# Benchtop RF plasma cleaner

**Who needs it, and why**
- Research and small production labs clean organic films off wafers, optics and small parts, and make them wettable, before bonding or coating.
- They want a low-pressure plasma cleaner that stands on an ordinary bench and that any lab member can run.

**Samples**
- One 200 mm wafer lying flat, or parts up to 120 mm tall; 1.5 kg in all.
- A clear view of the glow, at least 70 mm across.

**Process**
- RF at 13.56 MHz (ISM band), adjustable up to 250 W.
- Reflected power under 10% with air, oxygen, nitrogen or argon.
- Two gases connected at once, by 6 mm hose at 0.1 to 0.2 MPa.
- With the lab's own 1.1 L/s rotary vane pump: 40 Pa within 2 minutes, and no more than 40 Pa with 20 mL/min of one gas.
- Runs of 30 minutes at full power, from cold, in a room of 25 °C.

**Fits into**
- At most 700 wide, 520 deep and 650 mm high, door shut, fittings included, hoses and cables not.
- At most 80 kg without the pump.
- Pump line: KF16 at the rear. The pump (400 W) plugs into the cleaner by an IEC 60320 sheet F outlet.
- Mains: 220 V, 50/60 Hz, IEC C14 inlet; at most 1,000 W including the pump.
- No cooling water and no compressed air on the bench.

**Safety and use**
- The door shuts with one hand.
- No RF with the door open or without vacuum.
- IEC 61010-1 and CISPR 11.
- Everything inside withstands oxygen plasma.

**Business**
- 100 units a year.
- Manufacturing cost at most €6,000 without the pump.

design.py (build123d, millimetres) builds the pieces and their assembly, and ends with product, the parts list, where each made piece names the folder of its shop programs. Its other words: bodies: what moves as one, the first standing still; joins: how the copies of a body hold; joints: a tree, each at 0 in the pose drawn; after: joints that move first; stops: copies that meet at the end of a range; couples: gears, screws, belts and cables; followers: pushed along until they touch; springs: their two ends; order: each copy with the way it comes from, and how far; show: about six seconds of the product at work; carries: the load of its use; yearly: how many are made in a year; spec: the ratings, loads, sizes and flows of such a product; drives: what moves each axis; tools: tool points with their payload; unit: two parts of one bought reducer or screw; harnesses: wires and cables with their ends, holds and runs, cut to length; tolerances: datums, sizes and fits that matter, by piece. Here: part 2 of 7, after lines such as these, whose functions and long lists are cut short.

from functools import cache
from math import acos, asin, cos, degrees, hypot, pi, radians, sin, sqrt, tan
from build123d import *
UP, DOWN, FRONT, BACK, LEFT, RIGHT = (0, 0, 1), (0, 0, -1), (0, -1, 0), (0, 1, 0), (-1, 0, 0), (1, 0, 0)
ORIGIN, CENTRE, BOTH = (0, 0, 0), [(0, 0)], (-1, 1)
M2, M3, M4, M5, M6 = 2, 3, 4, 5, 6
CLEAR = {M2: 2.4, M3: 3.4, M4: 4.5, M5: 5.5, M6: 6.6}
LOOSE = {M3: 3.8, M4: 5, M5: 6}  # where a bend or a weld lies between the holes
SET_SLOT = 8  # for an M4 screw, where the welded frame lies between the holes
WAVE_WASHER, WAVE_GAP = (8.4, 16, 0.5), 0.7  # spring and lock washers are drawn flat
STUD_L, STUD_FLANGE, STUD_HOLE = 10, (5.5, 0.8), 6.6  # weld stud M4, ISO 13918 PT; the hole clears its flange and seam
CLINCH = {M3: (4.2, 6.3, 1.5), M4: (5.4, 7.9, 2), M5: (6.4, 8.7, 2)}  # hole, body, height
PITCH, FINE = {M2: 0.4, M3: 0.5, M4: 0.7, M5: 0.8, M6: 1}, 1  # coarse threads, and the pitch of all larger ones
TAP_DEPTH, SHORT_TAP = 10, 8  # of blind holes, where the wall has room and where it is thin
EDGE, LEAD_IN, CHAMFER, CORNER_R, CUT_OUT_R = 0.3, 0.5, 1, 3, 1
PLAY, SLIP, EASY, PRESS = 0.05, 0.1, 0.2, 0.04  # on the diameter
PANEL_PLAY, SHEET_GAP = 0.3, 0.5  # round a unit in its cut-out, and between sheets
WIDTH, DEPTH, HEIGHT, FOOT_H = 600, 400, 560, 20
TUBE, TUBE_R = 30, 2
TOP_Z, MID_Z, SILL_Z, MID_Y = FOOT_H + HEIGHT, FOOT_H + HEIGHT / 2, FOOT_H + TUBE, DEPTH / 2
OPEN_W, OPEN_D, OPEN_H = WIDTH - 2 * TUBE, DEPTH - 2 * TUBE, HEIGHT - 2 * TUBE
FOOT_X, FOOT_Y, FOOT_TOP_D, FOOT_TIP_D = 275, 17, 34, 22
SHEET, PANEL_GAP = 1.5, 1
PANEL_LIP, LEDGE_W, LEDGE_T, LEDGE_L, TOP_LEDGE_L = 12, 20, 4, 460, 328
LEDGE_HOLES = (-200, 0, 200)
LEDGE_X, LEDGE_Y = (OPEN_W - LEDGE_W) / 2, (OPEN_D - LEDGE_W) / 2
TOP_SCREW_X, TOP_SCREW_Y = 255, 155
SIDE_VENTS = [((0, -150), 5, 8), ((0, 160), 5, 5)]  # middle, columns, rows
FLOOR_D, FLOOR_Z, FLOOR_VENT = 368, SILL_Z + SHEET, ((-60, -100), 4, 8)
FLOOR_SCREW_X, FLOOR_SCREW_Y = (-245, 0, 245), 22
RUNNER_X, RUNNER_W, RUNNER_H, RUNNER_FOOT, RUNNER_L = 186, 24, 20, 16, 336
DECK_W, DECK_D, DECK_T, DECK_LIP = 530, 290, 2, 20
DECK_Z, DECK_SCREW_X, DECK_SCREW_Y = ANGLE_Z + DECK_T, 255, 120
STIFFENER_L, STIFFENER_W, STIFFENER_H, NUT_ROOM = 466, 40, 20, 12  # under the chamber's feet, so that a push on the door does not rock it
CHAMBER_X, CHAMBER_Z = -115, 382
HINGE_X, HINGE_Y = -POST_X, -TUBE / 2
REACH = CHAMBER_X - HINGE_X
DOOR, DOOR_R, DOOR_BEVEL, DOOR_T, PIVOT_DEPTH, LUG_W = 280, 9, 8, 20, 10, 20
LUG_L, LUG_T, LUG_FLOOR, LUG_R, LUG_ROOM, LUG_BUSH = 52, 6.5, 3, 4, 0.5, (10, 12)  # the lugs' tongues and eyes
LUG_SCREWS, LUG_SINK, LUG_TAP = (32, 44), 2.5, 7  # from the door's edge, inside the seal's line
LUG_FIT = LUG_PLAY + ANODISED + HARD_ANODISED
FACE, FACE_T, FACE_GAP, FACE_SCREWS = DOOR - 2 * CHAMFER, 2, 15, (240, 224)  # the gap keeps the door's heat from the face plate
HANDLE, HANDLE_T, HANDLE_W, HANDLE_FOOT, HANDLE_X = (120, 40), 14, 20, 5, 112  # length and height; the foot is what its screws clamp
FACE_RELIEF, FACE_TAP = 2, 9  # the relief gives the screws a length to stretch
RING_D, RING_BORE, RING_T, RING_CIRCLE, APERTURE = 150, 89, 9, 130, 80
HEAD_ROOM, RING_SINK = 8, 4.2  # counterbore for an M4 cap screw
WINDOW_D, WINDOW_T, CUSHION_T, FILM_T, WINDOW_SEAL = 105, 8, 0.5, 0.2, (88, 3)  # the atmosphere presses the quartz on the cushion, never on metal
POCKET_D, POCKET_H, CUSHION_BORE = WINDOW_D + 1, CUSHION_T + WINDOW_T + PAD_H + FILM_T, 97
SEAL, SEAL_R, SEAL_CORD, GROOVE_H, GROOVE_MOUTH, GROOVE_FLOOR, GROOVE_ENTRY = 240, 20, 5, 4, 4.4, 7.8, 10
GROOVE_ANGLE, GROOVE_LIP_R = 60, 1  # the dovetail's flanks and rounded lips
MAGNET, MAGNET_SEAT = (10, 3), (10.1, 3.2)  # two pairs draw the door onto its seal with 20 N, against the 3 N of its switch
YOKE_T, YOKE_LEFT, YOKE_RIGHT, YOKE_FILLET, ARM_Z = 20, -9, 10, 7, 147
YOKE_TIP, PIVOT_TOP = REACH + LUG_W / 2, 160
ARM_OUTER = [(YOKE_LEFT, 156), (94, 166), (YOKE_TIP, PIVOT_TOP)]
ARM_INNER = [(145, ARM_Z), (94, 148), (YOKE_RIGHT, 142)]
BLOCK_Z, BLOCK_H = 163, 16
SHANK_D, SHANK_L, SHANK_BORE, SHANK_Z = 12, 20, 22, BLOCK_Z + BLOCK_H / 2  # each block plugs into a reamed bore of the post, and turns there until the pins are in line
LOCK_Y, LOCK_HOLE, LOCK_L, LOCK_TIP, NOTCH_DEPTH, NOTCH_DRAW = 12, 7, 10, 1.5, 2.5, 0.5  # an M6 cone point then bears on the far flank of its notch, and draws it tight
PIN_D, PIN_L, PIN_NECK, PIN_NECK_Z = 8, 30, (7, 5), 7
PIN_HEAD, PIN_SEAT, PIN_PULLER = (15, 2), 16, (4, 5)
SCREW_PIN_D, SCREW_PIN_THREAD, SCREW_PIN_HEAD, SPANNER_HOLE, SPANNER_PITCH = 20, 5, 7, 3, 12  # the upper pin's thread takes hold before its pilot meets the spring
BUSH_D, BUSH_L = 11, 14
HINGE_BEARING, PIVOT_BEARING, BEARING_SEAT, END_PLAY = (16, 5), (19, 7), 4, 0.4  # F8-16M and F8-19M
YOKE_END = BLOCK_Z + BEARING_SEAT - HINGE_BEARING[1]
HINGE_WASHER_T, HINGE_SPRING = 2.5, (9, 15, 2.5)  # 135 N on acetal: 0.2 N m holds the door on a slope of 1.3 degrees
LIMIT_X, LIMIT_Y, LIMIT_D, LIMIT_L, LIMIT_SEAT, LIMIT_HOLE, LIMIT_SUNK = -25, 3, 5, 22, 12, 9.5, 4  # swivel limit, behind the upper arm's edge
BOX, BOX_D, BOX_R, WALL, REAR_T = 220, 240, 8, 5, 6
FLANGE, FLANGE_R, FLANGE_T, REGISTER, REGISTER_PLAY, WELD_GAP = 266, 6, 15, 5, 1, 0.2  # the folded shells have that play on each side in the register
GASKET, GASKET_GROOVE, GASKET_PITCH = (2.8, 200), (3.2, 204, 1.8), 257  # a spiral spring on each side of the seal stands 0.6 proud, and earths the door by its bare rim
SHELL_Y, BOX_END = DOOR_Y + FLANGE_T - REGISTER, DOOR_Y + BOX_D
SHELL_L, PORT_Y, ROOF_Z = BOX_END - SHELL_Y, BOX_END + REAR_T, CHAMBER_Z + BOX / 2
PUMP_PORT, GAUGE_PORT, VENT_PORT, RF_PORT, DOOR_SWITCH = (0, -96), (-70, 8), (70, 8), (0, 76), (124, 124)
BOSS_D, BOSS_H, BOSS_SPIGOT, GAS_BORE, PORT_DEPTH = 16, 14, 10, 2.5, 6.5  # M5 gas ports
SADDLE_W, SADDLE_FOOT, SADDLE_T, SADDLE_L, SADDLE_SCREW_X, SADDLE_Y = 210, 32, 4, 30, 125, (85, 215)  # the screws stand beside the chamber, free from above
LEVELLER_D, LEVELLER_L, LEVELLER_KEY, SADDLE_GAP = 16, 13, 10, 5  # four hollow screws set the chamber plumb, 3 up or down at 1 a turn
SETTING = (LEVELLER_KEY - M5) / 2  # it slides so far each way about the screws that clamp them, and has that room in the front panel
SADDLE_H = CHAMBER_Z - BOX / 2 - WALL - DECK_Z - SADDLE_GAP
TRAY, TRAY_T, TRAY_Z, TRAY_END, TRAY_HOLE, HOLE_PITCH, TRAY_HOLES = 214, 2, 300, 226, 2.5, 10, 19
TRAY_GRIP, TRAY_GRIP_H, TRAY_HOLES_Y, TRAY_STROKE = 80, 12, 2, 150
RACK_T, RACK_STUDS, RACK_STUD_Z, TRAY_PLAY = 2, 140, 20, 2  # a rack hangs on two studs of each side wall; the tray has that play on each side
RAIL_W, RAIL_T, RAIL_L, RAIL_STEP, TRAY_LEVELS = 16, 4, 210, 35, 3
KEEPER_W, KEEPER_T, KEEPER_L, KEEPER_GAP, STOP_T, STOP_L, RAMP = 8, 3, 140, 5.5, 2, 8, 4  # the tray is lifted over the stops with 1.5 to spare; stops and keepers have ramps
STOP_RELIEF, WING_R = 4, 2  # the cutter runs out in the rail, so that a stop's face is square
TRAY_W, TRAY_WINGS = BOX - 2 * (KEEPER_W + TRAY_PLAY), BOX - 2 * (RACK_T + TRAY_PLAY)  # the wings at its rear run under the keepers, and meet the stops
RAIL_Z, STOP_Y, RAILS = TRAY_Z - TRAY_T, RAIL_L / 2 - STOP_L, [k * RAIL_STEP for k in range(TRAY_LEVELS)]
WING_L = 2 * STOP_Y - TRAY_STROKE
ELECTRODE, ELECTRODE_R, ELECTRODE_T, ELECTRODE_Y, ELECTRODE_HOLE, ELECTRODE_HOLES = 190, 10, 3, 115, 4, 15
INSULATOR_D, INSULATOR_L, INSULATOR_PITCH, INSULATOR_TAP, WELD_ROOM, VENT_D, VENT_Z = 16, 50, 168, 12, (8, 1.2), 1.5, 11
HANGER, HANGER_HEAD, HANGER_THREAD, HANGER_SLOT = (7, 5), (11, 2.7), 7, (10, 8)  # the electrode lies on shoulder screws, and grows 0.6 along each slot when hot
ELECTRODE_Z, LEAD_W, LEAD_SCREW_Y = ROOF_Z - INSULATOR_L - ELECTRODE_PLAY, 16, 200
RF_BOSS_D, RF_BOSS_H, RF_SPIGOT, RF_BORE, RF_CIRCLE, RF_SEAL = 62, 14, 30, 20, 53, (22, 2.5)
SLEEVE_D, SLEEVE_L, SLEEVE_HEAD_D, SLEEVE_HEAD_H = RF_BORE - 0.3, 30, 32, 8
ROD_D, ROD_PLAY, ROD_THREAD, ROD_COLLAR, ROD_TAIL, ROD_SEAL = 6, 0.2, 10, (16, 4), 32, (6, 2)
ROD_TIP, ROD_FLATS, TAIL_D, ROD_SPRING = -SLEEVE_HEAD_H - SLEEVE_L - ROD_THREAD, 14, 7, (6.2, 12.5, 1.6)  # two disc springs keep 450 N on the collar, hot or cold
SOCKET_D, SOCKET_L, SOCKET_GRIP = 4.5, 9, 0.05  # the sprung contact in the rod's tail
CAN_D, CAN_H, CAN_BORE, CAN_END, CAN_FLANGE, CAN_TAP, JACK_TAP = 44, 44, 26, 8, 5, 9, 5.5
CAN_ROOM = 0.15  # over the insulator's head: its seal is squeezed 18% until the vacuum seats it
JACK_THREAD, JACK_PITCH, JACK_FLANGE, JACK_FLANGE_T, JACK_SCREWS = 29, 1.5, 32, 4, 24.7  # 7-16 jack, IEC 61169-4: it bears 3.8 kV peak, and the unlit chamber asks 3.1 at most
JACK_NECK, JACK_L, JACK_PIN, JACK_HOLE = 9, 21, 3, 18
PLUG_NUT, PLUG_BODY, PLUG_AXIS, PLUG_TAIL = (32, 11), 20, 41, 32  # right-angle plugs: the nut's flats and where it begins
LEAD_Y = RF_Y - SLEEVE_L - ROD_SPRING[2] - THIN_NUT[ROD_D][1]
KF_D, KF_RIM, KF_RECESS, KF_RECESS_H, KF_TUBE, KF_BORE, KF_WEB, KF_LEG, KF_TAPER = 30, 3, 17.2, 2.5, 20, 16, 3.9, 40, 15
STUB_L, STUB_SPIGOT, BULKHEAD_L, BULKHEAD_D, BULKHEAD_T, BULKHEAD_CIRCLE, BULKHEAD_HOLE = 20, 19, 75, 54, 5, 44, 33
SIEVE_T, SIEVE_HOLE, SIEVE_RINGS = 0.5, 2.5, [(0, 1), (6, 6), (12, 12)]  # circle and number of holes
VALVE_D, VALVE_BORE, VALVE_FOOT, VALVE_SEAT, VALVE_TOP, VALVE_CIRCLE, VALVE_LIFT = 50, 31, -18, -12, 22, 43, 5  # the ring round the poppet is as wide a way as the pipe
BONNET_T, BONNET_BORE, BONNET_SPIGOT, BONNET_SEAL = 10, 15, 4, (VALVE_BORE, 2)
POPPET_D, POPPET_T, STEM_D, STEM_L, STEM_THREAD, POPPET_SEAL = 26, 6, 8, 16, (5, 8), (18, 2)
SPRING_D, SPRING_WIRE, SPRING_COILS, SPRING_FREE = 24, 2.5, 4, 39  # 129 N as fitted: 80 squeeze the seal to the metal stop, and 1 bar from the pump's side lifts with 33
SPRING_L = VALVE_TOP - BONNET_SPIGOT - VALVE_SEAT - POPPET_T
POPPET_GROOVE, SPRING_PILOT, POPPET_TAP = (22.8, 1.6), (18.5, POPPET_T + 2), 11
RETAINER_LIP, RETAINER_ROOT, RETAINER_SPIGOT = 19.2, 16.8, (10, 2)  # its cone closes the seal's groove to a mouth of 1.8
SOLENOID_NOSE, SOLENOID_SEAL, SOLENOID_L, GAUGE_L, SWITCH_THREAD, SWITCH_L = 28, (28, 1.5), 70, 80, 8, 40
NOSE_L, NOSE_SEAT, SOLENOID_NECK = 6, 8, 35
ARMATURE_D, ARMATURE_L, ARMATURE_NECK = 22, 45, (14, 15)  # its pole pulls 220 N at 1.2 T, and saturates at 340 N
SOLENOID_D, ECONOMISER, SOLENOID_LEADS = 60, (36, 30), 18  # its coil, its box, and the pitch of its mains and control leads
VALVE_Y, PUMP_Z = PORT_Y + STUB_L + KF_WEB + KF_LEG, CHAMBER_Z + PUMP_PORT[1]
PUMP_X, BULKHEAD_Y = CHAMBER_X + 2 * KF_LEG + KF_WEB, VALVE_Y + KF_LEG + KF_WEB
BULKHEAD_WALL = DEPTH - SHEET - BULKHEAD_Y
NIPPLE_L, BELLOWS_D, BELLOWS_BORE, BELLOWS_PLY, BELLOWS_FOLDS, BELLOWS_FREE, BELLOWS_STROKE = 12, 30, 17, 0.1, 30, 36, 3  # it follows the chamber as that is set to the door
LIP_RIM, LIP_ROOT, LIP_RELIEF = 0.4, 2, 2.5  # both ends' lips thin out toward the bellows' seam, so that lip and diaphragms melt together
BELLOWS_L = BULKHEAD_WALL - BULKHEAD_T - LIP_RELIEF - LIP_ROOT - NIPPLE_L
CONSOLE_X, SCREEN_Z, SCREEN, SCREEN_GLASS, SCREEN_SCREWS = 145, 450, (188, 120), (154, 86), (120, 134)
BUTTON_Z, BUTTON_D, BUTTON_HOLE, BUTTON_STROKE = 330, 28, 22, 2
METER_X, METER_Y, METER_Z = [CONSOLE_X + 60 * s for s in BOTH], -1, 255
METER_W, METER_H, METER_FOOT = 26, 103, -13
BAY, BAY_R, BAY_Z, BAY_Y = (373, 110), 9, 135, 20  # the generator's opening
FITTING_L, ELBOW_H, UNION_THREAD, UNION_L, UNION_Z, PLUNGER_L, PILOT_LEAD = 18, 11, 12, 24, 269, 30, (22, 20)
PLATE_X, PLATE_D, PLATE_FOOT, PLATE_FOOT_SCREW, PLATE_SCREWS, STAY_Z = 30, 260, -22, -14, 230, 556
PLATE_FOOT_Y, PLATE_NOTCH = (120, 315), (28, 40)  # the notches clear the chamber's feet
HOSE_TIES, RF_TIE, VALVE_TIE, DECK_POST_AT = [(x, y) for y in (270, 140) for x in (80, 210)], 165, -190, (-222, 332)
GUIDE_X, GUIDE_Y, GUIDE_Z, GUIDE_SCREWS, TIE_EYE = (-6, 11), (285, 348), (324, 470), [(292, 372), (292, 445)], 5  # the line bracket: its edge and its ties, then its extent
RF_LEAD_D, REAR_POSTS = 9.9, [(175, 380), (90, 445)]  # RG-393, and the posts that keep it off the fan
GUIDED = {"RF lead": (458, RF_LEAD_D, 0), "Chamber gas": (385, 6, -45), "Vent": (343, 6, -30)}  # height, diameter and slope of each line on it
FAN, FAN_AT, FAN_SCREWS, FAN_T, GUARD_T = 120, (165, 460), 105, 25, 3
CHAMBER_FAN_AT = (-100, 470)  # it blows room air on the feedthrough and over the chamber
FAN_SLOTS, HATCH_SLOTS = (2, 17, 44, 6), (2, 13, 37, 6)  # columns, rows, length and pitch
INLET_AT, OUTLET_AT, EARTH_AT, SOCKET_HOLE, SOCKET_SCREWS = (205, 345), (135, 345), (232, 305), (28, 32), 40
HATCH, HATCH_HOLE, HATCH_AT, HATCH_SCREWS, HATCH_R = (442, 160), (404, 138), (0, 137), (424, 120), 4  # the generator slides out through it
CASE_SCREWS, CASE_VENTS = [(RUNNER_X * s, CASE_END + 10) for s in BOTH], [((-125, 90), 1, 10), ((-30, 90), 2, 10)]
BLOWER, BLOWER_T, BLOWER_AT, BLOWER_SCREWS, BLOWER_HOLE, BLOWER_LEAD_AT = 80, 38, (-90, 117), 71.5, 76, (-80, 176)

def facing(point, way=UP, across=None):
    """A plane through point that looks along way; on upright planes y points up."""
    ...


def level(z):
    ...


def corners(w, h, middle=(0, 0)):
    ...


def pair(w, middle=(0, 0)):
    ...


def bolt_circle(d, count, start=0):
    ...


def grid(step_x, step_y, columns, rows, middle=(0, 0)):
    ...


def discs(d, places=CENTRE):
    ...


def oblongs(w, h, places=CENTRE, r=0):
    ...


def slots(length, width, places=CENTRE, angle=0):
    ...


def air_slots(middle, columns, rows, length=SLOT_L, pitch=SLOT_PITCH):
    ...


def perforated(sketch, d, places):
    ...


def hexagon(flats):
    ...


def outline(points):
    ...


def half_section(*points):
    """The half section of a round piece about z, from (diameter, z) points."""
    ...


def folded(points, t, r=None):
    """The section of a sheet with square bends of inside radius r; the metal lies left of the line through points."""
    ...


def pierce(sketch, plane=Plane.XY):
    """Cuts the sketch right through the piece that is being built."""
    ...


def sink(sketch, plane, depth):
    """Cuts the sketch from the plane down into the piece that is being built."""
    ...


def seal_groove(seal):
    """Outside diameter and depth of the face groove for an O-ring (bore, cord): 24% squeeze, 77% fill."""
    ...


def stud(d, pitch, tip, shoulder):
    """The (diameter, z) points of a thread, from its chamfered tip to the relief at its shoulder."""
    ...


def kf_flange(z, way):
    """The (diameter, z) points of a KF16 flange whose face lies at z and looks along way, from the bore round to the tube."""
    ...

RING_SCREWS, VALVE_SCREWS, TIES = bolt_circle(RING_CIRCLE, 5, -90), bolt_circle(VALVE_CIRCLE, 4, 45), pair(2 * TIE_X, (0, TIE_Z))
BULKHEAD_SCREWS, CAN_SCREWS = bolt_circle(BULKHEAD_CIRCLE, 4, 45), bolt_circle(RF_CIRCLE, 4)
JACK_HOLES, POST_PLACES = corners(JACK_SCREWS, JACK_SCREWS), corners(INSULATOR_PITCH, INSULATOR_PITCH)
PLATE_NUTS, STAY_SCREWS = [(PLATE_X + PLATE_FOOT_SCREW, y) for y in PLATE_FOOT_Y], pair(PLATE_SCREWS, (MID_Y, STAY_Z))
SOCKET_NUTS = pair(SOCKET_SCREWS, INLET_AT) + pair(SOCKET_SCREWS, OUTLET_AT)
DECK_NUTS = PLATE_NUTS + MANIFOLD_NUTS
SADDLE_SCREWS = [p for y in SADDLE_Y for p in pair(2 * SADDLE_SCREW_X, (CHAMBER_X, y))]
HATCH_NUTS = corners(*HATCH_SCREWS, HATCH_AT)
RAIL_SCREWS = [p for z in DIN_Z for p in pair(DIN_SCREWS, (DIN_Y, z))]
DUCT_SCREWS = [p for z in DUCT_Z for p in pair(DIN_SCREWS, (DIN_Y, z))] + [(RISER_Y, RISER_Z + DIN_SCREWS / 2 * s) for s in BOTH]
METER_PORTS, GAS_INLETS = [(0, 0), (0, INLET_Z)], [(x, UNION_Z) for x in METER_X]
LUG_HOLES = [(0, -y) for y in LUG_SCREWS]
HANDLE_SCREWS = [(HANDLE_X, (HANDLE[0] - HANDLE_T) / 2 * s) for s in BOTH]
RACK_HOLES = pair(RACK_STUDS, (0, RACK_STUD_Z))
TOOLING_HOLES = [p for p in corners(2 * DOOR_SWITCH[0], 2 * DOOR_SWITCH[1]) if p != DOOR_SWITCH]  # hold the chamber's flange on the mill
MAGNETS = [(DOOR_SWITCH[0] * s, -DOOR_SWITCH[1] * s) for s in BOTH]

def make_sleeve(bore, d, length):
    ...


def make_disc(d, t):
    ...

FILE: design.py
@cache
def make_foot():
    with BuildPart() as part:
        revolve(half_section((0, -FOOT_H), (FOOT_TIP_D, -FOOT_H), (FOOT_TOP_D, 0), (5, 0), (5, 10), (0, 10)))
        fillet(part.edges().group_by(Axis.Z)[0], 4)
    return part.part


# ---------------------------------------------------------------- panels
def panel(opening_w, opening_h):
    """A panel for that opening in the frame: its face on z = 0, its upper and lower edges folded back."""
    w, h = opening_w / 2 - PANEL_GAP, opening_h / 2 - PANEL_GAP
    with BuildPart() as part:
        extrude(Plane.YZ * folded([(h, -PANEL_LIP), (h, 0), (-h, 0), (-h, -PANEL_LIP)], SHEET), w, both=True)
    return part.part


@cache
def make_top_cover():
    with BuildPart() as part:
        add(panel(OPEN_W, OPEN_D))
        pierce(discs(LOOSE[M3], corners(2 * TOP_SCREW_X, 2 * TOP_SCREW_Y)))
    return part.part


@cache
def make_side_panel():
    with BuildPart() as part:
        add(panel(OPEN_D, OPEN_H))
        pierce(discs(LOOSE[M4], [(LEDGE_Y * s, z) for s in BOTH for z in LEDGE_HOLES]))
        for field in SIDE_VENTS:
            pierce(air_slots(*field))
    return part.part


@cache
def make_front_panel():
    sheet = facing((0, -MID_Z, 0))  # the product's x and z
    with BuildPart() as part:
        add(panel(OPEN_W, OPEN_H))
        pierce(oblongs(FLANGE + 2 * SETTING, FLANGE + 2 * SETTING, [(CHAMBER_X, CHAMBER_Z)], FLANGE_R + SETTING), sheet)
        pierce(oblongs(*BAY, [(0, BAY_Z)], BAY_R), sheet)
        pierce(oblongs(SCREEN[0] + 2 * PANEL_PLAY, SCREEN[1] + 2 * PANEL_PLAY, [(CONSOLE_X, SCREEN_Z)]), sheet)
        pierce(discs(CLEAR[M3], corners(*SCREEN_SCREWS, (CONSOLE_X, SCREEN_Z))), sheet)
        pierce(discs(BUTTON_HOLE + PANEL_PLAY, [(CONSOLE_X, BUTTON_Z)]), sheet)
        pierce(oblongs(METER_W + 2 * PANEL_PLAY, METER_H + 2 * PANEL_PLAY, [(x, METER_Z + METER_FOOT + METER_H / 2) for x in METER_X]), sheet)
    return part.part


@cache
def make_collar_half():
    w, h = BAY[0] / 2, BAY[1] / 2
    with BuildPart() as part:
        extrude(folded([(-w, 0), (-w, h), (w, h), (w, 0)], SHEET, BAY_R), BAY_Y - SHEET)
    return part.part


@cache
def make_rear_panel():
    sheet = facing((0, -MID_Z, 0), DOWN, LEFT)  # the product's x and z
    with BuildPart() as part:
        add(panel(OPEN_W, OPEN_H))
        pierce(discs(LOOSE[M4], [(LEDGE_X * s, z) for s in BOTH for z in LEDGE_HOLES]))
        for fan in (FAN_AT, CHAMBER_FAN_AT):
            pierce(air_slots(fan, *FAN_SLOTS), sheet)
            pierce(discs(CLEAR[M5], corners(FAN_SCREWS, FAN_SCREWS, fan)), sheet)
        pierce(oblongs(*HATCH_HOLE, [HATCH_AT], HATCH_R), sheet)
        pierce(discs(CLINCH[M4][0], HATCH_NUTS), sheet)
        pierce(oblongs(*SOCKET_HOLE, [INLET_AT, OUTLET_AT], CUT_OUT_R), sheet)
        pierce(discs(CLINCH[M3][0], SOCKET_NUTS), sheet)
        pierce(discs(CLEAR[M5], [EARTH_AT]), sheet)
        pierce(discs(CLEAR[M4], REAR_POSTS), sheet)
        pierce(discs(UNION_THREAD + PANEL_PLAY, GAS_INLETS), sheet)
        pierce(discs(BULKHEAD_HOLE, [(PUMP_X, PUMP_Z)]), sheet)
        pierce(discs(CLEAR[M5], [(PUMP_X + x, PUMP_Z + z) for x, z in BULKHEAD_SCREWS]), sheet)
    return part.part


@cache
def make_rear_hatch():
    sheet = facing((0, -HATCH_AT[1], 0), DOWN, LEFT)  # the product's x and z
    with BuildPart() as part:
        extrude(oblongs(*HATCH, r=HATCH_R), SHEET)
        pierce(air_slots(BLOWER_AT, *HATCH_SLOTS), sheet)
        pierce(discs(LOOSE[M4], HATCH_NUTS), sheet)
    return part.part


@cache
def make_floor():
    w = OPEN_W / 2 - PANEL_GAP
    with BuildPart() as part:
        extrude(Plane.XZ * folded([(-w, PANEL_LIP), (-w, 0), (w, 0), (w, PANEL_LIP)], SHEET), FLOOR_D / 2, both=True)
        pierce(discs(LOOSE[M4], [(x, (MID_Y - FLOOR_SCREW_Y) * s) for x in FLOOR_SCREW_X for s in BOTH]))
        pierce(air_slots(*FLOOR_VENT))
    return part.part


def hat(w, h, foot, t):
    """The section of a hat, w wide and h high outside, whose feet lie on y = 0."""
    return folded([(w / 2 + foot, t), (w / 2, t), (w / 2, h), (-w / 2, h), (-w / 2, t), (-w / 2 - foot, t)], t)


@cache
def make_runner():
    with BuildPart() as part:
        extrude(Plane.XZ * hat(RUNNER_W, RUNNER_H, RUNNER_FOOT, SHEET), RUNNER_L / 2, both=True)
        pierce(discs(CLINCH[M4][0], [(0, CASE_SCREWS[0][1] - MID_Y)]))
    return part.part


@cache
def make_deck():
    sheet, d = facing((0, -MID_Y, 0)), DECK_D / 2  # the product's x and y
    with BuildPart() as part:
        extrude(Plane.YZ * folded([(-d, DECK_LIP), (-d, 0), (d, 0), (d, DECK_LIP)], DECK_T), DECK_W / 2, both=True)
        pierce(discs(LOOSE[M4], corners(2 * DECK_SCREW_X, 2 * DECK_SCREW_Y)))
        pierce(discs(CLINCH[M5][0], SADDLE_SCREWS), sheet)
        pierce(discs(CLINCH[M4][0], DECK_NUTS), sheet)
        pierce(discs(CLEAR[M4], [DECK_POST_AT]), sheet)
    return part.part


@cache
def make_deck_stiffener():
    """A channel whose back, on z = 0, lies under the deck."""
    w = STIFFENER_W / 2
    with BuildPart() as part:
        extrude(Plane.YZ * folded([(w, -STIFFENER_H), (w, 0), (-w, 0), (-w, -STIFFENER_H)], DECK_T), STIFFENER_L / 2, both=True)
        pierce(discs(NUT_ROOM, [(CHAMBER_X + SADDLE_SCREW_X, 0)]))
    return part.part


@cache
def make_electrics_plate():
    sheet = facing((0, -MID_Y, -DECK_Z), RIGHT)  # the product's y and z
    with BuildPart() as part:
        extrude(Plane.XZ * folded([(PLATE_FOOT, 0), (DECK_T, 0), (DECK_T, STAY_Z + LEDGE_W / 2 - DECK_Z)], DECK_T), PLATE_D / 2, both=True)
        pierce(discs(LOOSE[M4], [(PLATE_FOOT_SCREW, y - MID_Y) for _, y in PLATE_NUTS]))
        pierce(oblongs(*PLATE_NOTCH, [(PLATE_FOOT, y - MID_Y) for y in SADDLE_Y], CORNER_R))
        pierce(slots(SET_SLOT, LOOSE[M4], STAY_SCREWS, 90), sheet)
        pierce(discs(CLINCH[M4][0], RAIL_SCREWS + DUCT_SCREWS + GUIDE_SCREWS), sheet)
    return part.part


@cache
def make_line_bracket():
    """It carries the RF lead and two hoses round the electrics plate, each tied through a pair of eyes. Its corner stands on the origin."""
    corner = Vector(PLATE_X, GUIDE_Y[1], GUIDE_Z[0])
    eyes = [(GUIDE_X[1] + x, height + z) for height, d, slope in GUIDED.values() for x, z in bolt_circle(d + TIE_EYE, 2, 90 + slope)]
    with BuildPart() as part:
        extrude(folded([(0, GUIDE_Y[0] - GUIDE_Y[1]), (0, 0), (GUIDE_X[0] - PLATE_X, 0)], DECK_T), GUIDE_Z[1] - GUIDE_Z[0])
        pierce(discs(CLEAR[M4], GUIDE_SCREWS), facing(-corner, RIGHT))
        pierce(discs(TIE_EYE, eyes), facing(-corner, FRONT))
    return part.part


# ---------------------------------------------------------------- door
def block_outline():
    with BuildSketch() as shape:
        Circle(TUBE / 2)
        Rectangle(TUBE, -HINGE_Y, align=(Align.CENTER, Align.MIN))
    return shape.sketch


def hinge_block(side):
    """z = 0 is the face toward the yoke, on the hinge's axis; the shank's notch lies on that side."""
    root, y = SHANK_D / 2 - NOTCH_DEPTH, LOCK_Y - NOTCH_DRAW - HINGE_Y
    with BuildPart() as part:
        extrude(block_outline(), BLOCK_H)
        extrude(facing((0, -HINGE_Y, BLOCK_H / 2), BACK) * discs(SHANK_D - PLAY), SHANK_L)
        chamfer(part.edges().sort_by(Axis.Y)[-1], LEAD_IN)
        pierce(outline([(root * side, y), *[(SHANK_D / 2 * side, y + NOTCH_DEPTH * s) for s in BOTH]]))
    return part.part


@cache
def make_upper_hinge_block():
    """It is bored right through, so that washer and spring drop in from above once the door hangs."""
    with BuildPart() as part:
        add(hinge_block(-1))
        pierce(discs(HINGE_BEARING[0]))
        sink(discs(SCREW_PIN_D - FINE), level(BLOCK_H), SCREW_PIN_HEAD)
        sink(discs(SCREW_PIN_D), level(BLOCK_H), SCREW_PIN_THREAD + LEAD_IN)
    return part.part


@cache
def make_lower_hinge_block():
    with BuildPart() as part:
        add(hinge_block(1))
        pierce(discs(PIN_D))
        sink(discs(HINGE_BEARING[0] + SLIP), level(BEARING_SEAT), BEARING_SEAT)
        sink(discs(M4), facing((TUBE / 2, 0, BLOCK_H - PIN_NECK_Z), RIGHT), TUBE / 2)
    return part.part


@cache
def make_cone_screw():
    """ISO 4027; the cone's apex lies on z = 0."""
    end = LOCK_TIP / 2 + LOCK_L
    with BuildPart() as part:
        revolve(half_section((0, LOCK_TIP / 2), (LOCK_TIP, LOCK_TIP / 2), (M6, M6 / 2), (M6, end), (0, end)))
        sink(hexagon(M6 / 2), level(end), 0.35 * LOCK_L)
    return part.part


def yoke_outline():
    with BuildSketch() as shape:
        with BuildLine():
            Line((YOKE_LEFT, 0), ARM_OUTER[0])
            ThreePointArc(*ARM_OUTER)
            Polyline(ARM_OUTER[-1], (YOKE_TIP, ARM_Z), ARM_INNER[0])
            ThreePointArc(*ARM_INNER)
            Line(ARM_INNER[-1], (YOKE_RIGHT, 0))
            mirror(about=Plane.XZ)
        make_face()
        fillet([shape.vertices().sort_by_distance((YOKE_RIGHT, ARM_INNER[-1][1] * s, 0))[0] for s in BOTH], YOKE_FILLET)
    return shape.sketch


@cache
def make_yoke():
    """The hinge's axis is y; the arms reach along x."""
    with BuildPart() as part:
        extrude(yoke_outline(), YOKE_T / 2, both=True)
        for way in (FRONT, BACK):
            sink(discs(BUSH_D), facing(ORIGIN, way).offset(YOKE_END), BUSH_L)
            extrude(facing((REACH, 0, 0), way).offset(PIVOT_TOP - PIN_HEAD[1]) * discs(PIN_SEAT), YOKE_T, mode=Mode.SUBTRACT)
        pierce(discs(PIN_D, [(REACH, 0)]), Plane.XZ)
        sink(discs(M4, [(REACH, (PIVOT_TOP - PIN_NECK_Z) * s) for s in BOTH]), Plane.XY, YOKE_T / 2)
        extrude(facing((REACH + LIMIT_X, ARM_Z, -LIMIT_Y), FRONT) * discs(LIMIT_HOLE), LIMIT_SUNK, both=True, mode=Mode.SUBTRACT)
    return part.part


def lug_tongue(room=0):
    """A pivot lug's outline, with that room all round; y = 0 is the door's edge."""
    return slots(2 * (LUG_L + room), LUG_W + 2 * room, angle=90)


def lug_eye(side=0, behind=0):
    """The outline of the lug's eye, with that room at the sides and behind it."""
    return oblongs(LUG_W + 2 * side, 2 * (LUG_BUSH[1] + behind), r=LUG_R - behind)


def half_seal_line():
    with BuildLine() as path:
        FilletPolyline((SEAL / 2, 0), (SEAL / 2, SEAL / 2), (-SEAL / 2, SEAL / 2), (-SEAL / 2, 0), radius=SEAL_R)
    return path.wire()


def dovetail():
    """The room of the door's seal."""
    neck, floor, r = GROOVE_MOUTH / 2, GROOVE_FLOOR / 2, GROOVE_LIP_R
    flank = GROOVE_H - (floor - neck) * tan(radians(GROOVE_ANGLE))
    with BuildPart() as part:
        with BuildSketch(facing((SEAL / 2, 0, 0), FRONT)):
            with BuildLine():
                Polyline((0, GROOVE_H), (floor, GROOVE_H), (neck, flank), (neck, r))
                RadiusArc((neck + r, 0), (neck, r), r)
                Line((neck + r, 0), (0, 0))
                mirror(about=Plane.YZ)
            make_face()
        sweep(path=half_seal_line())
        mirror(about=Plane.XZ)
    return part.part


@cache
def make_door():
    """z = 0 is the sealing face. The pivot lugs lie in pockets under the face plate."""
    front, ledge = level(DOOR_T), level(DOOR_T - POCKET_H)
    groove_d, groove_h = seal_groove(WINDOW_SEAL)
    with BuildPart() as part:
        extrude(oblongs(DOOR, DOOR, r=DOOR_R), DOOR_T)
        chamfer(part.edges().group_by(Axis.Z)[-1], DOOR_BEVEL)
        add(dovetail(), mode=Mode.SUBTRACT)
        sink(discs(GROOVE_ENTRY, [(SEAL / 2, 0)]), level(GROOVE_H), GROOVE_H)  # where the cutter goes in and the seal is lifted out
        pierce(discs(APERTURE))
        sink(discs(POCKET_D), front, POCKET_H)
        sink(discs(groove_d) - discs(WINDOW_SEAL[0]), ledge, groove_h - CUSHION_T)
        sink(discs(MAGNET_SEAT[0], MAGNETS), level(MAGNET_SEAT[1]), MAGNET_SEAT[1])
        sink(discs(M4, RING_SCREWS + HANDLE_SCREWS), front, TAP_DEPTH)
        sink(discs(M3, corners(*FACE_SCREWS)), front, FACE_TAP)
        sink(discs(CLEAR[M3], corners(*FACE_SCREWS)), front, FACE_RELIEF)
        for s in BOTH:
            edge = facing((0, DOOR / 2 * s, DOOR_T), UP, (s, 0, 0))
            sink(lug_tongue(LUG_FIT / 2), edge, LUG_T)
            sink(lug_eye(LUG_FIT / 2, LUG_ROOM), edge, DOOR_T - LUG_FLOOR + LUG_ROOM)
            sink(discs(M4, LUG_HOLES), edge, LUG_T + LUG_TAP)
        sink(discs(LIMIT_D), facing((LIMIT_X, DOOR / 2, PIVOT_DEPTH - LIMIT_Y), BACK), LIMIT_SEAT)
    return part.part


@cache
def make_pivot_lug():
    """The pivot's axis is y, and y = 0 the thrust face. The door's weight rests on the tongue's round end."""
    front = level(DOOR_T - PIVOT_DEPTH)
    with BuildPart() as part:
        extrude(front * lug_tongue(), -LUG_T)
        extrude(front * lug_eye(), LUG_FLOOR - DOOR_T)
        split(bisect_by=Plane.XZ)
        sink(discs(LUG_BUSH[0]), facing(ORIGIN, BACK), LUG_BUSH[1] + 2 * LUG_ROOM)
        with Locations(front), Locations(*LUG_HOLES):
            CounterBoreHole(CLEAR[M4] / 2, HEAD_ROOM / 2, LUG_SINK)
    return part.part


@cache
def make_face_plate():
    """The door's heat-insulating cover; it stands on spacers, clear of the viewport ring."""
    with BuildPart() as part:
        extrude(oblongs(FACE, FACE, r=DOOR_R), FACE_T)
        pierce(discs(RING_BORE))
        pierce(discs(CLEAR[M3], corners(*FACE_SCREWS)))
        pierce(discs(CLEAR[M4], HANDLE_SCREWS))
    return part.part


@cache
def make_door_handle():
    """A bow along y, whose feet lie on z = 0; its screws go in from the front, and their heads lie deep in the plastic."""
    (length, height), feet = HANDLE, [(0, y) for _, y in HANDLE_SCREWS]
    with BuildPart() as part:
        extrude(Plane.YZ * folded([(length / 2, 0), (length / 2, height), (-length / 2, height), (-length / 2, 0)], HANDLE_T), HANDLE_W / 2, both=True)
        pierce(discs(CLEAR[M4], feet))
        sink(discs(HEAD_ROOM, feet), level(height), height - HANDLE_FOOT)
    return part.part


@cache
def make_viewport_ring():
    with BuildPart() as part:
        add(make_sleeve(RING_BORE, RING_D, RING_T))
        chamfer(part.edges().group_by(Axis.Z)[-1], CHAMFER)
        with Locations(level(RING_T)), Locations(*RING_SCREWS):
            CounterBoreHole(CLEAR[M4] / 2, HEAD_ROOM / 2, RING_SINK)
    return part.part


@cache
def make_window():
    return make_disc(WINDOW_D, WINDOW_T)


@cache
def make_window_cushion():
    return make_sleeve(CUSHION_BORE, WINDOW_D, CUSHION_T)


@cache
def make_door_seal():
    with BuildPart() as part:
        with BuildSketch(facing((SEAL / 2, 0, 0), FRONT)):
            Circle(SEAL_CORD / 2)
        sweep(path=half_seal_line())
        mirror(about=Plane.XZ)
    return part.part


@cache
def make_pivot_pin():
    """z = 0 is the outer end; the set screw bears in the neck."""
    d, (neck, wide) = PIN_D - PLAY, PIN_NECK
    with BuildPart() as part:
        extrude(discs(d), -PIN_L)
        chamfer(part.edges().filter_by(GeomType.CIRCLE), LEAD_IN)
        sink(discs(PIN_D) - discs(neck), level(wide / 2 - PIN_NECK_Z), wide)
    return part.part


@cache
def make_screw_pin():
    """z = 0 is the outer end. It is screwed down onto its shoulder with a pin spanner; its pilot centres it, and presses the spring."""
    journal, pilot, seat = PIN_D - PLAY, HINGE_BEARING[0] - PLAY, BEARING_SEAT - BLOCK_H
    root, flank = SCREW_PIN_D - 1.4 * FINE, 0.7 * FINE
    with BuildPart() as part:
        revolve(half_section(
            (0, 0), (root, 0), (SCREW_PIN_D, -flank), (SCREW_PIN_D, flank - SCREW_PIN_THREAD), (root, -SCREW_PIN_THREAD), (root, -SCREW_PIN_HEAD),
            (pilot, -SCREW_PIN_HEAD), (pilot, seat), (journal, seat), (journal, -PIN_L), (0, -PIN_L)))
        chamfer(part.edges().group_by(Axis.Z)[0], CHAMFER)
        sink(discs(SPANNER_HOLE, pair(SPANNER_PITCH)), Plane.XY, SPANNER_HOLE)
    return part.part


@cache
def make_door_pin():
    """The pivot pin with a head, and a thread to draw it out by."""
    with BuildPart() as part:
        add(make_pivot_pin())
        extrude(discs(PIN_HEAD[0]), -PIN_HEAD[1])
        chamfer(part.edges().group_by(Axis.Z)[-1], LEAD_IN)
        sink(discs(PIN_PULLER[0]), Plane.XY, PIN_PULLER[1])
    return part.part


@cache
def make_pivot_bush():
    with BuildPart() as part:
        add(make_sleeve(PIN_D, BUSH_D + PRESS, BUSH_L))
        chamfer(part.edges().filter_by(GeomType.CIRCLE), EDGE)
    return part.part


@cache
def make_pivot_collar():
    return make_sleeve(PIN_D + EASY, PIVOT_BEARING[0], PIVOT_BEARING[1] - WAVE_GAP)


@cache
def make_hinge_washer():
    return make_sleeve(PIN_D + EASY, HINGE_BEARING[0] - EASY, HINGE_WASHER_T)


@cache
def make_thrust_race(d, h):
    """The housing washer of a thrust ball bearing, with its cage."""
    with BuildPart() as part:
        bore = PIN_D + EASY
        revolve(half_section((bore, 0), (d, 0), (d, 0.3 * h), (d - 1, 0.3 * h), (d - 1, 0.7 * h), (bore, 0.7 * h)))
    return part.part


@cache
def make_thrust_washer(d, h):
    """The shaft washer of the same bearing."""
    with BuildPart() as part:
        revolve(half_section((PIN_D, 0.7 * h), (d, 0.7 * h), (d, h), (PIN_D, h)))
    return part.part


# ---------------------------------------------------------------- chamber
@cache
def make_chamber_flange():
    """z = 0 is the sealing face."""
    seat = BOX + 2 * (WALL + REGISTER_PLAY)
    with BuildPart() as part:
        extrude(oblongs(FLANGE, FLANGE, r=FLANGE_R), -FLANGE_T)
        pierce(oblongs(BOX, BOX, r=BOX_R))
        sink(oblongs(seat, seat, r=BOX_R + WALL + REGISTER_PLAY), level(REGISTER - FLANGE_T), REGISTER)
        pierce(discs(SWITCH_THREAD, [DOOR_SWITCH]))
        pierce(discs(CLEAR[M5], TOOLING_HOLES))
        sink(discs(MAGNET_SEAT[0], MAGNETS), Plane.XY, MAGNET_SEAT[1])
        sink(slots(GASKET_GROOVE[1], GASKET_GROOVE[0], pair(GASKET_PITCH), 90), Plane.XY, GASKET_GROOVE[2])
    return part.part


@cache
def make_door_gasket():
    """z = 0 is the floor of its groove."""
    (width, length), height = GASKET, GASKET_GROOVE[2]
    with BuildPart() as part:
        extrude(Plane.XZ * slots(width, height, [(0, height / 2)]), length / 2, both=True)  # the spiral's envelope as the door presses it
    return part.part


@cache
def make_lower_shell():
    half = BOX / 2 + WALL
    with BuildPart() as part:
        extrude(Plane.XZ * folded([(-half, 0), (-half, -half), (half, -half), (half, 0)], WALL, BOX_R), -SHELL_L)
    return part.part


@cache
def make_upper_shell():
    with BuildPart() as part:
        add(make_lower_shell())
        pierce(discs(BOSS_SPIGOT, [(0, ELECTRODE_Y - SHELL_Y)]))
    return part.part


@cache
def make_chamber_wall():
    with BuildPart() as part:
        extrude(oblongs(BOX + 2 * WALL, BOX + 2 * WALL, r=BOX_R + WALL), REAR_T)
        pierce(discs(STUB_SPIGOT, [PUMP_PORT, GAUGE_PORT]))
        pierce(discs(BOSS_SPIGOT, [VENT_PORT]))
        pierce(discs(RF_SPIGOT, [RF_PORT]))
    return part.part


@cache
def make_chamber_foot():
    with BuildPart() as part:
        extrude(Plane.XZ * hat(SADDLE_W, SADDLE_H, SADDLE_FOOT, SADDLE_T), SADDLE_L / 2, both=True)
        pierce(discs(LEVELLER_D, pair(2 * SADDLE_SCREW_X)))
    return part.part


@cache
def make_levelling_screw():
    """A hexagon key turns it from above; the chamber's screw then passes through it, and locks it on the deck."""
    with BuildPart() as part:
        extrude(discs(LEVELLER_D), LEVELLER_L)
        chamfer(part.edges().filter_by(GeomType.CIRCLE), 0.7 * FINE)
        pierce(hexagon(LEVELLER_KEY + SLIP))
    return part.part


@cache
def make_kf_stub():
    spigot = STUB_SPIGOT - WELD_GAP
    with BuildPart() as part:
        revolve(half_section(*kf_flange(STUB_L, 1), (KF_TUBE, 0), (spigot, 0), (spigot, -REAR_T), (KF_BORE, -REAR_T)))
    return part.part


@cache
def make_gas_port():
    with BuildPart() as part:
        extrude(discs(BOSS_D), BOSS_H)
        extrude(discs(BOSS_SPIGOT - WELD_GAP), -WALL)
        pierce(discs(GAS_BORE))
        sink(discs(M5), level(BOSS_H), PORT_DEPTH)
    return part.part


@cache
def make_rf_port():
    groove_d, groove_h = seal_groove(RF_SEAL)
    with BuildPart() as part:
        extrude(discs(RF_BOSS_D), RF_BOSS_H)
        extrude(discs(RF_SPIGOT - WELD_GAP), -REAR_T)
        pierce(discs(RF_BORE))
        sink(discs(groove_d) - discs(RF_SEAL[0]), level(RF_BOSS_H), groove_h)
        sink(discs(M4, CAN_SCREWS), level(RF_BOSS_H), CAN_TAP)
    return part.part


def keeper_outline():
    end, top = KEEPER_L / 2, KEEPER_GAP + KEEPER_T
    half = [(end - RAMP, KEEPER_GAP), (end, KEEPER_GAP + STOP_T), (end, top)]
    return outline(half + [(-x, y) for x, y in half[::-1]])


@cache
def make_tray_rack():
    """z = 0 lies on the chamber's wall, and y = 0 carries the lowest tray. Its ends are alike, so that it serves either side."""
    height = RAIL_T + RAILS[-1] + KEEPER_GAP + KEEPER_T
    stop = outline([(STOP_Y, 0), (RAIL_L / 2, 0), (RAIL_L / 2 - RAMP, STOP_T), (STOP_Y, STOP_T)])
    with BuildPart() as part:
        extrude(oblongs(RAIL_L, height, [(0, height / 2 - RAIL_T)]), RACK_T)
        extrude(oblongs(RAIL_L, RAIL_T, [(0, y - RAIL_T / 2) for y in RAILS]), RAIL_W)
        with BuildSketch():
            with Locations(*[(0, y) for y in RAILS]):
                add(stop)
                add(keeper_outline())
            mirror(about=Plane.YZ)
        extrude(amount=KEEPER_W)
        sink(discs(STOP_RELIEF, [p for y in RAILS for p in pair(2 * STOP_Y - STOP_RELIEF, (0, y))]), level(RAIL_W), RAIL_W - RACK_T)
        pierce(discs(STUD_HOLE, RACK_HOLES))
    return part.part

@cache
def make_tray():
    """The earthed shelf: z = 0 is its top, and the upturned lip in front its grip."""
    nose = -TRAY / 2 - 3 * TRAY_T
    with BuildPart() as part:
        extrude(perforated(oblongs(TRAY_W, TRAY, r=CORNER_R), TRAY_HOLE, grid(HOLE_PITCH, HOLE_PITCH, TRAY_HOLES, TRAY_HOLES, (0, TRAY_HOLES_Y))), -TRAY_T)
        with BuildSketch() as wings:
            add(oblongs(KEEPER_W, WING_L, pair(TRAY_WINGS - KEEPER_W, (0, STOP_Y - WING_L / 2))))
            fillet(wings.vertices().group_by(Axis.Y)[-1].sort_by(Axis.X)[::3], WING_R)
        extrude(amount=-TRAY_T)
        extrude(Plane.YZ * folded([(nose, TRAY_GRIP_H), (nose, -TRAY_T), (-TRAY / 2, -TRAY_T)], TRAY_T), TRAY_GRIP / 2, both=True)
    return part.part


@cache
def make_electrode():
    with BuildPart() as part:
        extrude(perforated(oblongs(ELECTRODE, ELECTRODE, r=ELECTRODE_R), ELECTRODE_HOLE, grid(HOLE_PITCH, HOLE_PITCH, ELECTRODE_HOLES, ELECTRODE_HOLES)), -ELECTRODE_T)
        for x, y in POST_PLACES:
            pierce(slots(*HANGER_SLOT, [(x, y)], 45 * x / y))
        pierce(discs(CLEAR[M4], [(0, LEAD_SCREW_Y - ELECTRODE_Y)]))
    return part.part


@cache
def make_shoulder_screw():
    """DIN 923."""
    with BuildPart() as part:
        extrude(discs(HANGER_HEAD[0]), HANGER_HEAD[1])
        extrude(discs(HANGER[0]), -HANGER[1])
        extrude(discs(M5), -HANGER[1] - HANGER_THREAD)
        sink(oblongs(HANGER_HEAD[0], 1.2), level(HANGER_HEAD[1]), 1.3)
    return part.part


@cache
def make_roof_stud():
    with BuildPart() as part:
        extrude(discs(6.5), 0.8)
        extrude(discs(5), 8)
    return part.part


@cache
def make_electrode_post():
    with BuildPart() as part:
        extrude(discs(INSULATOR_D), INSULATOR_L)
        chamfer(part.edges().filter_by(GeomType.CIRCLE), LEAD_IN)
        for end in (facing(ORIGIN, DOWN), level(INSULATOR_L)):
            sink(discs(M5), end, INSULATOR_TAP)
            sink(discs(WELD_ROOM[0]), end, WELD_ROOM[1])  # clears the stud's weld
        sink(discs(VENT_D, [(0, VENT_Z), (0, INSULATOR_L - VENT_Z)]), Plane.XZ, INSULATOR_D / 2)  # vents
    return part.part


def angle_strap(reach, height, width, t, foot_holes, leg_holes):
    """A strap whose foot runs along +y on z = 0 and whose leg stands on y = 0; holes are (diameter, place)."""
    with BuildPart() as part:
        extrude(Plane.YZ * folded([(0, height + width / 2), (0, 0), (reach + width / 2, 0)], t), width / 2, both=True)
        for d, y in foot_holes:
            pierce(discs(d, [(0, y)]))
        for d, z in leg_holes:
            pierce(discs(d, [(0, z)]), Plane.XZ)
    return part.part


@cache
def make_electrode_strap():
    """Stainless, so that under 2 W of the electrode's heat reach the feedthrough."""
    reach, height = LEAD_Y - LEAD_SCREW_Y, CHAMBER_Z + RF_PORT[1] - ELECTRODE_Z
    return angle_strap(reach, height, LEAD_W, SHEET, [(CLEAR[M4], reach)], [(CLEAR[ROD_D], height)])


@cache
def make_feedthrough_insulator():
    groove_d, groove_h = seal_groove(ROD_SEAL)
    with BuildPart() as part:
        extrude(discs(SLEEVE_HEAD_D), SLEEVE_HEAD_H)
        extrude(discs(SLEEVE_D), -SLEEVE_L)
        chamfer(part.edges().group_by(Axis.Z)[0], CHAMFER)
        pierce(discs(ROD_D + ROD_PLAY))
        sink(discs(groove_d), level(SLEEVE_HEAD_H), groove_h)
    return part.part


@cache
def make_feedthrough_rod():
    """z = 0 is the collar's sealing face; a spanner holds it by the collar's flats."""
    with BuildPart() as part:
        extrude(discs(ROD_D), ROD_TIP)
        chamfer(part.edges().group_by(Axis.Z)[0], 0.7 * PITCH[ROD_D])
        extrude(discs(ROD_COLLAR[0]) & oblongs(2 * ROD_COLLAR[0], ROD_FLATS), ROD_COLLAR[1])
        extrude(discs(TAIL_D), ROD_TAIL)
        sink(discs(SOCKET_D + SLIP), level(ROD_TAIL), SOCKET_L)
        chamfer(part.edges().group_by(Axis.Z)[-1], EDGE)
    return part.part


@cache
def make_feedthrough_can():
    with BuildPart() as part:
        extrude(discs(RF_BOSS_D), CAN_FLANGE)
        extrude(discs(CAN_D), CAN_H)
        sink(discs(SLEEVE_HEAD_D + 2 * EASY), level(SLEEVE_HEAD_H + CAN_ROOM), SLEEVE_HEAD_H + CAN_ROOM)  # the flange seats before the ceramic is pinched
        sink(discs(CAN_BORE), level(CAN_H - CAN_END), CAN_H)
        pierce(discs(JACK_HOLE))
        pierce(discs(CLEAR[M4], CAN_SCREWS))
        sink(discs(M3, JACK_HOLES), level(CAN_H), JACK_TAP)
    return part.part


@cache
def make_rf_jack():
    with BuildPart() as part:
        extrude(oblongs(JACK_FLANGE, JACK_FLANGE, r=3), JACK_FLANGE_T)
        revolve(half_section(
            (0, -10), (JACK_PIN, -10), (JACK_PIN, -3), (16, -3), (16, 0), (26, 0), (26, JACK_NECK), (JACK_THREAD, JACK_NECK), (JACK_THREAD, JACK_L),
            (22.5, JACK_L), (22.5, 12.8), (16, 12.8), (16, 5), (7, 5), (7, 11), (5, 11), (5, 5), (0, 5)))
        pierce(discs(CLEAR[M3], JACK_HOLES))
    return part.part


@cache
def make_rf_plug():
    """A right-angle 7-16 plug, drawn on its jack; the cable leaves along +x."""
    (flats, mouth), body = PLUG_NUT, PLUG_AXIS - PLUG_BODY / 2
    with BuildPart() as part:
        extrude(level(mouth) * hexagon(flats), body - mouth)
        sink(discs(JACK_THREAD), level(JACK_L), JACK_L)
        extrude(level(body) * oblongs(PLUG_BODY, PLUG_BODY, r=2), PLUG_BODY)
        extrude(facing((0, 0, PLUG_AXIS), RIGHT) * discs(13), PLUG_TAIL)
    return part.part


@cache
def make_door_switch():
    with BuildPart() as part:
        revolve(half_section((4.2, -1), (SWITCH_THREAD, -1), (SWITCH_THREAD, -SWITCH_L), (0, -SWITCH_L), (0, -13), (4.2, -13)))
    return part.part


# ---------------------------------------------------------------- vacuum line
@cache
def make_valve_body():
    """An angle valve: the pump's port looks down, and the chamber's stub is welded on along +x."""
    side, groove = facing((KF_LEG - STUB_L, 0, 0), RIGHT), seal_groove(BONNET_SEAL)
    with BuildPart() as part:
        revolve(half_section(*kf_flange(-KF_LEG, -1), (KF_TUBE, VALVE_FOOT), (VALVE_D, VALVE_FOOT), (VALVE_D, VALVE_TOP), (VALVE_BORE, VALVE_TOP), (VALVE_BORE, VALVE_SEAT), (KF_BORE, VALVE_SEAT)))
        sink(discs(groove[0]), level(VALVE_TOP), groove[1])
        extrude(side * oblongs(VALVE_D, VALVE_D), VALVE_D, mode=Mode.SUBTRACT)
        sink(discs(STUB_SPIGOT), side, KF_LEG - STUB_L)
        sink(discs(M4, VALVE_SCREWS), level(VALVE_TOP), SHORT_TAP)
    return part.part


@cache
def make_valve_bonnet():
    top, groove = level(BONNET_T), seal_groove(SOLENOID_SEAL)
    with BuildPart() as part:
        extrude(discs(VALVE_D), BONNET_T)
        extrude(discs(VALVE_BORE - SLIP), -BONNET_SPIGOT)
        chamfer(part.edges().group_by(Axis.Z)[0], LEAD_IN)
        pierce(discs(BONNET_BORE))
        sink(discs(SOLENOID_NOSE), top, NOSE_SEAT)
        sink(discs(groove[0]), top, groove[1])
        pierce(discs(CLEAR[M4], VALVE_SCREWS))
    return part.part


@cache
def make_valve_poppet():
    """z = 0 is the rim that stops on the seat."""
    (groove_d, groove_h), (d, length), shoulder = POPPET_GROOVE, STEM_THREAD, POPPET_T + STEM_L
    with BuildPart() as part:
        screw = stud(d, PITCH[d], shoulder + length, shoulder)
        revolve(half_section((0, 0), (0, shoulder + length), *screw, (STEM_D, shoulder), (STEM_D, SPRING_PILOT[1]), SPRING_PILOT, (SPRING_PILOT[0], POPPET_T), (POPPET_D, POPPET_T), (POPPET_D, 0)))
        for bore, depth in ((groove_d, groove_h), (RETAINER_SPIGOT[0], groove_h + RETAINER_SPIGOT[1] + EASY), (M4, POPPET_TAP)):
            sink(discs(bore), facing(ORIGIN, DOWN), depth)
    return part.part


@cache
def make_seal_retainer():
    """Its face, at z = 0, lies just inside the poppet's rim, and it holds the seal in by its cone."""
    floor, spigot = POPPET_GROOVE[1] - SLIP, RETAINER_SPIGOT[0] - SLIP
    end = floor + RETAINER_SPIGOT[1]
    with BuildPart() as part:
        revolve(half_section((CLEAR[M4], 0), (RETAINER_LIP, 0), (RETAINER_LIP, EDGE), (RETAINER_ROOT, floor), (spigot, floor), (spigot, end), (CLEAR[M4], end)))
    return part.part


@cache
def make_valve_spring():
    return make_sleeve(SPRING_D - 2 * SPRING_WIRE, SPRING_D, SPRING_L)  # the coil's envelope


@cache
def make_valve_solenoid():
    bore, pole = ARMATURE_D + EASY, VALVE_SEAT + POPPET_T + STEM_L + ARMATURE_L + VALVE_LIFT - VALVE_TOP - BONNET_T
    with BuildPart() as part:
        revolve(half_section(
            (bore, -NOSE_L), (SOLENOID_NOSE, -NOSE_L), (SOLENOID_NOSE, 0), (SOLENOID_NECK, 0), (SOLENOID_NECK, 6),
            (SOLENOID_D, 6), (SOLENOID_D, 56), (SOLENOID_D - 4, 58), (0, 58), (0, pole), (bore, pole)))
        extrude(level(SOLENOID_L) * oblongs(*ECONOMISER, r=2), -12)
    return part.part


@cache
def make_valve_armature():
    with BuildPart() as part:
        extrude(discs(ARMATURE_NECK[0]), ARMATURE_NECK[1])
        extrude(level(ARMATURE_L) * discs(ARMATURE_D), ARMATURE_NECK[1] - ARMATURE_L)
        sink(discs(STEM_THREAD[0]), level(TAP_DEPTH), TAP_DEPTH)
    return part.part


def weld_lip(z, way):
    """The (diameter, z) points of a lip for the bellows, whose face lies at z and looks along way, from the bore round to the tube."""
    return [(d, z - way * depth) for d, depth in ((KF_BORE, 0), (BELLOWS_D, 0), (BELLOWS_D, LIP_RIM), (KF_TUBE, LIP_ROOT))]


@cache
def make_bellows_flange():
    with BuildPart() as part:
        revolve(half_section(*kf_flange(0, -1), *weld_lip(NIPPLE_L, 1)[::-1]))
    return part.part


@cache
def make_pump_bellows():
    return make_sleeve(BELLOWS_BORE, BELLOWS_D, BELLOWS_L)  # the folds' envelope


@cache
def make_pump_bulkhead():
    """z counts from the face of the bellows' flange."""
    inner = BULKHEAD_WALL - BULKHEAD_T
    with BuildPart() as part:
        neck = [*weld_lip(NIPPLE_L + BELLOWS_L, -1), (KF_TUBE, inner)]
        revolve(half_section(*neck, (BULKHEAD_D, inner), (BULKHEAD_D, BULKHEAD_WALL), (KF_TUBE, BULKHEAD_WALL), *kf_flange(BULKHEAD_L, 1)[::-1]))
        pierce(discs(M4, BULKHEAD_SCREWS))
    return part.part


@cache
def make_kf_elbow():
    """The legs meet at the origin, and look along -z and +x."""
    bend = 25
    with BuildPart() as part:
        revolve(half_section(*kf_flange(-KF_LEG, -1), (KF_TUBE, -bend), (KF_BORE, -bend)))
        mirror(about=Plane(ORIGIN, z_dir=(1, 0, 1)))
        revolve(level(-bend) * (discs(KF_TUBE) - discs(KF_BORE)), Axis((bend, 0, -bend), BACK), 90)
    return part.part


@cache
def make_kf_ring():
    web, lip = KF_WEB / 2, KF_WEB / 2 + 2
    with BuildPart() as part:
        revolve(half_section((KF_BORE, -lip), (17, -lip), (17, -web), (18, -web), (18, web), (17, web), (17, lip), (KF_BORE, lip)))
    return part.part


@cache
def make_screen_ring():
    """Its sieve keeps the glow out of the gauge, and chips out of the valve."""
    with BuildPart() as part:
        add(make_kf_ring())
        extrude(discs(KF_BORE), SIEVE_T / 2, both=True)
        pierce(discs(SIEVE_HOLE, [p for ring in SIEVE_RINGS for p in bolt_circle(*ring)]))
    return part.part
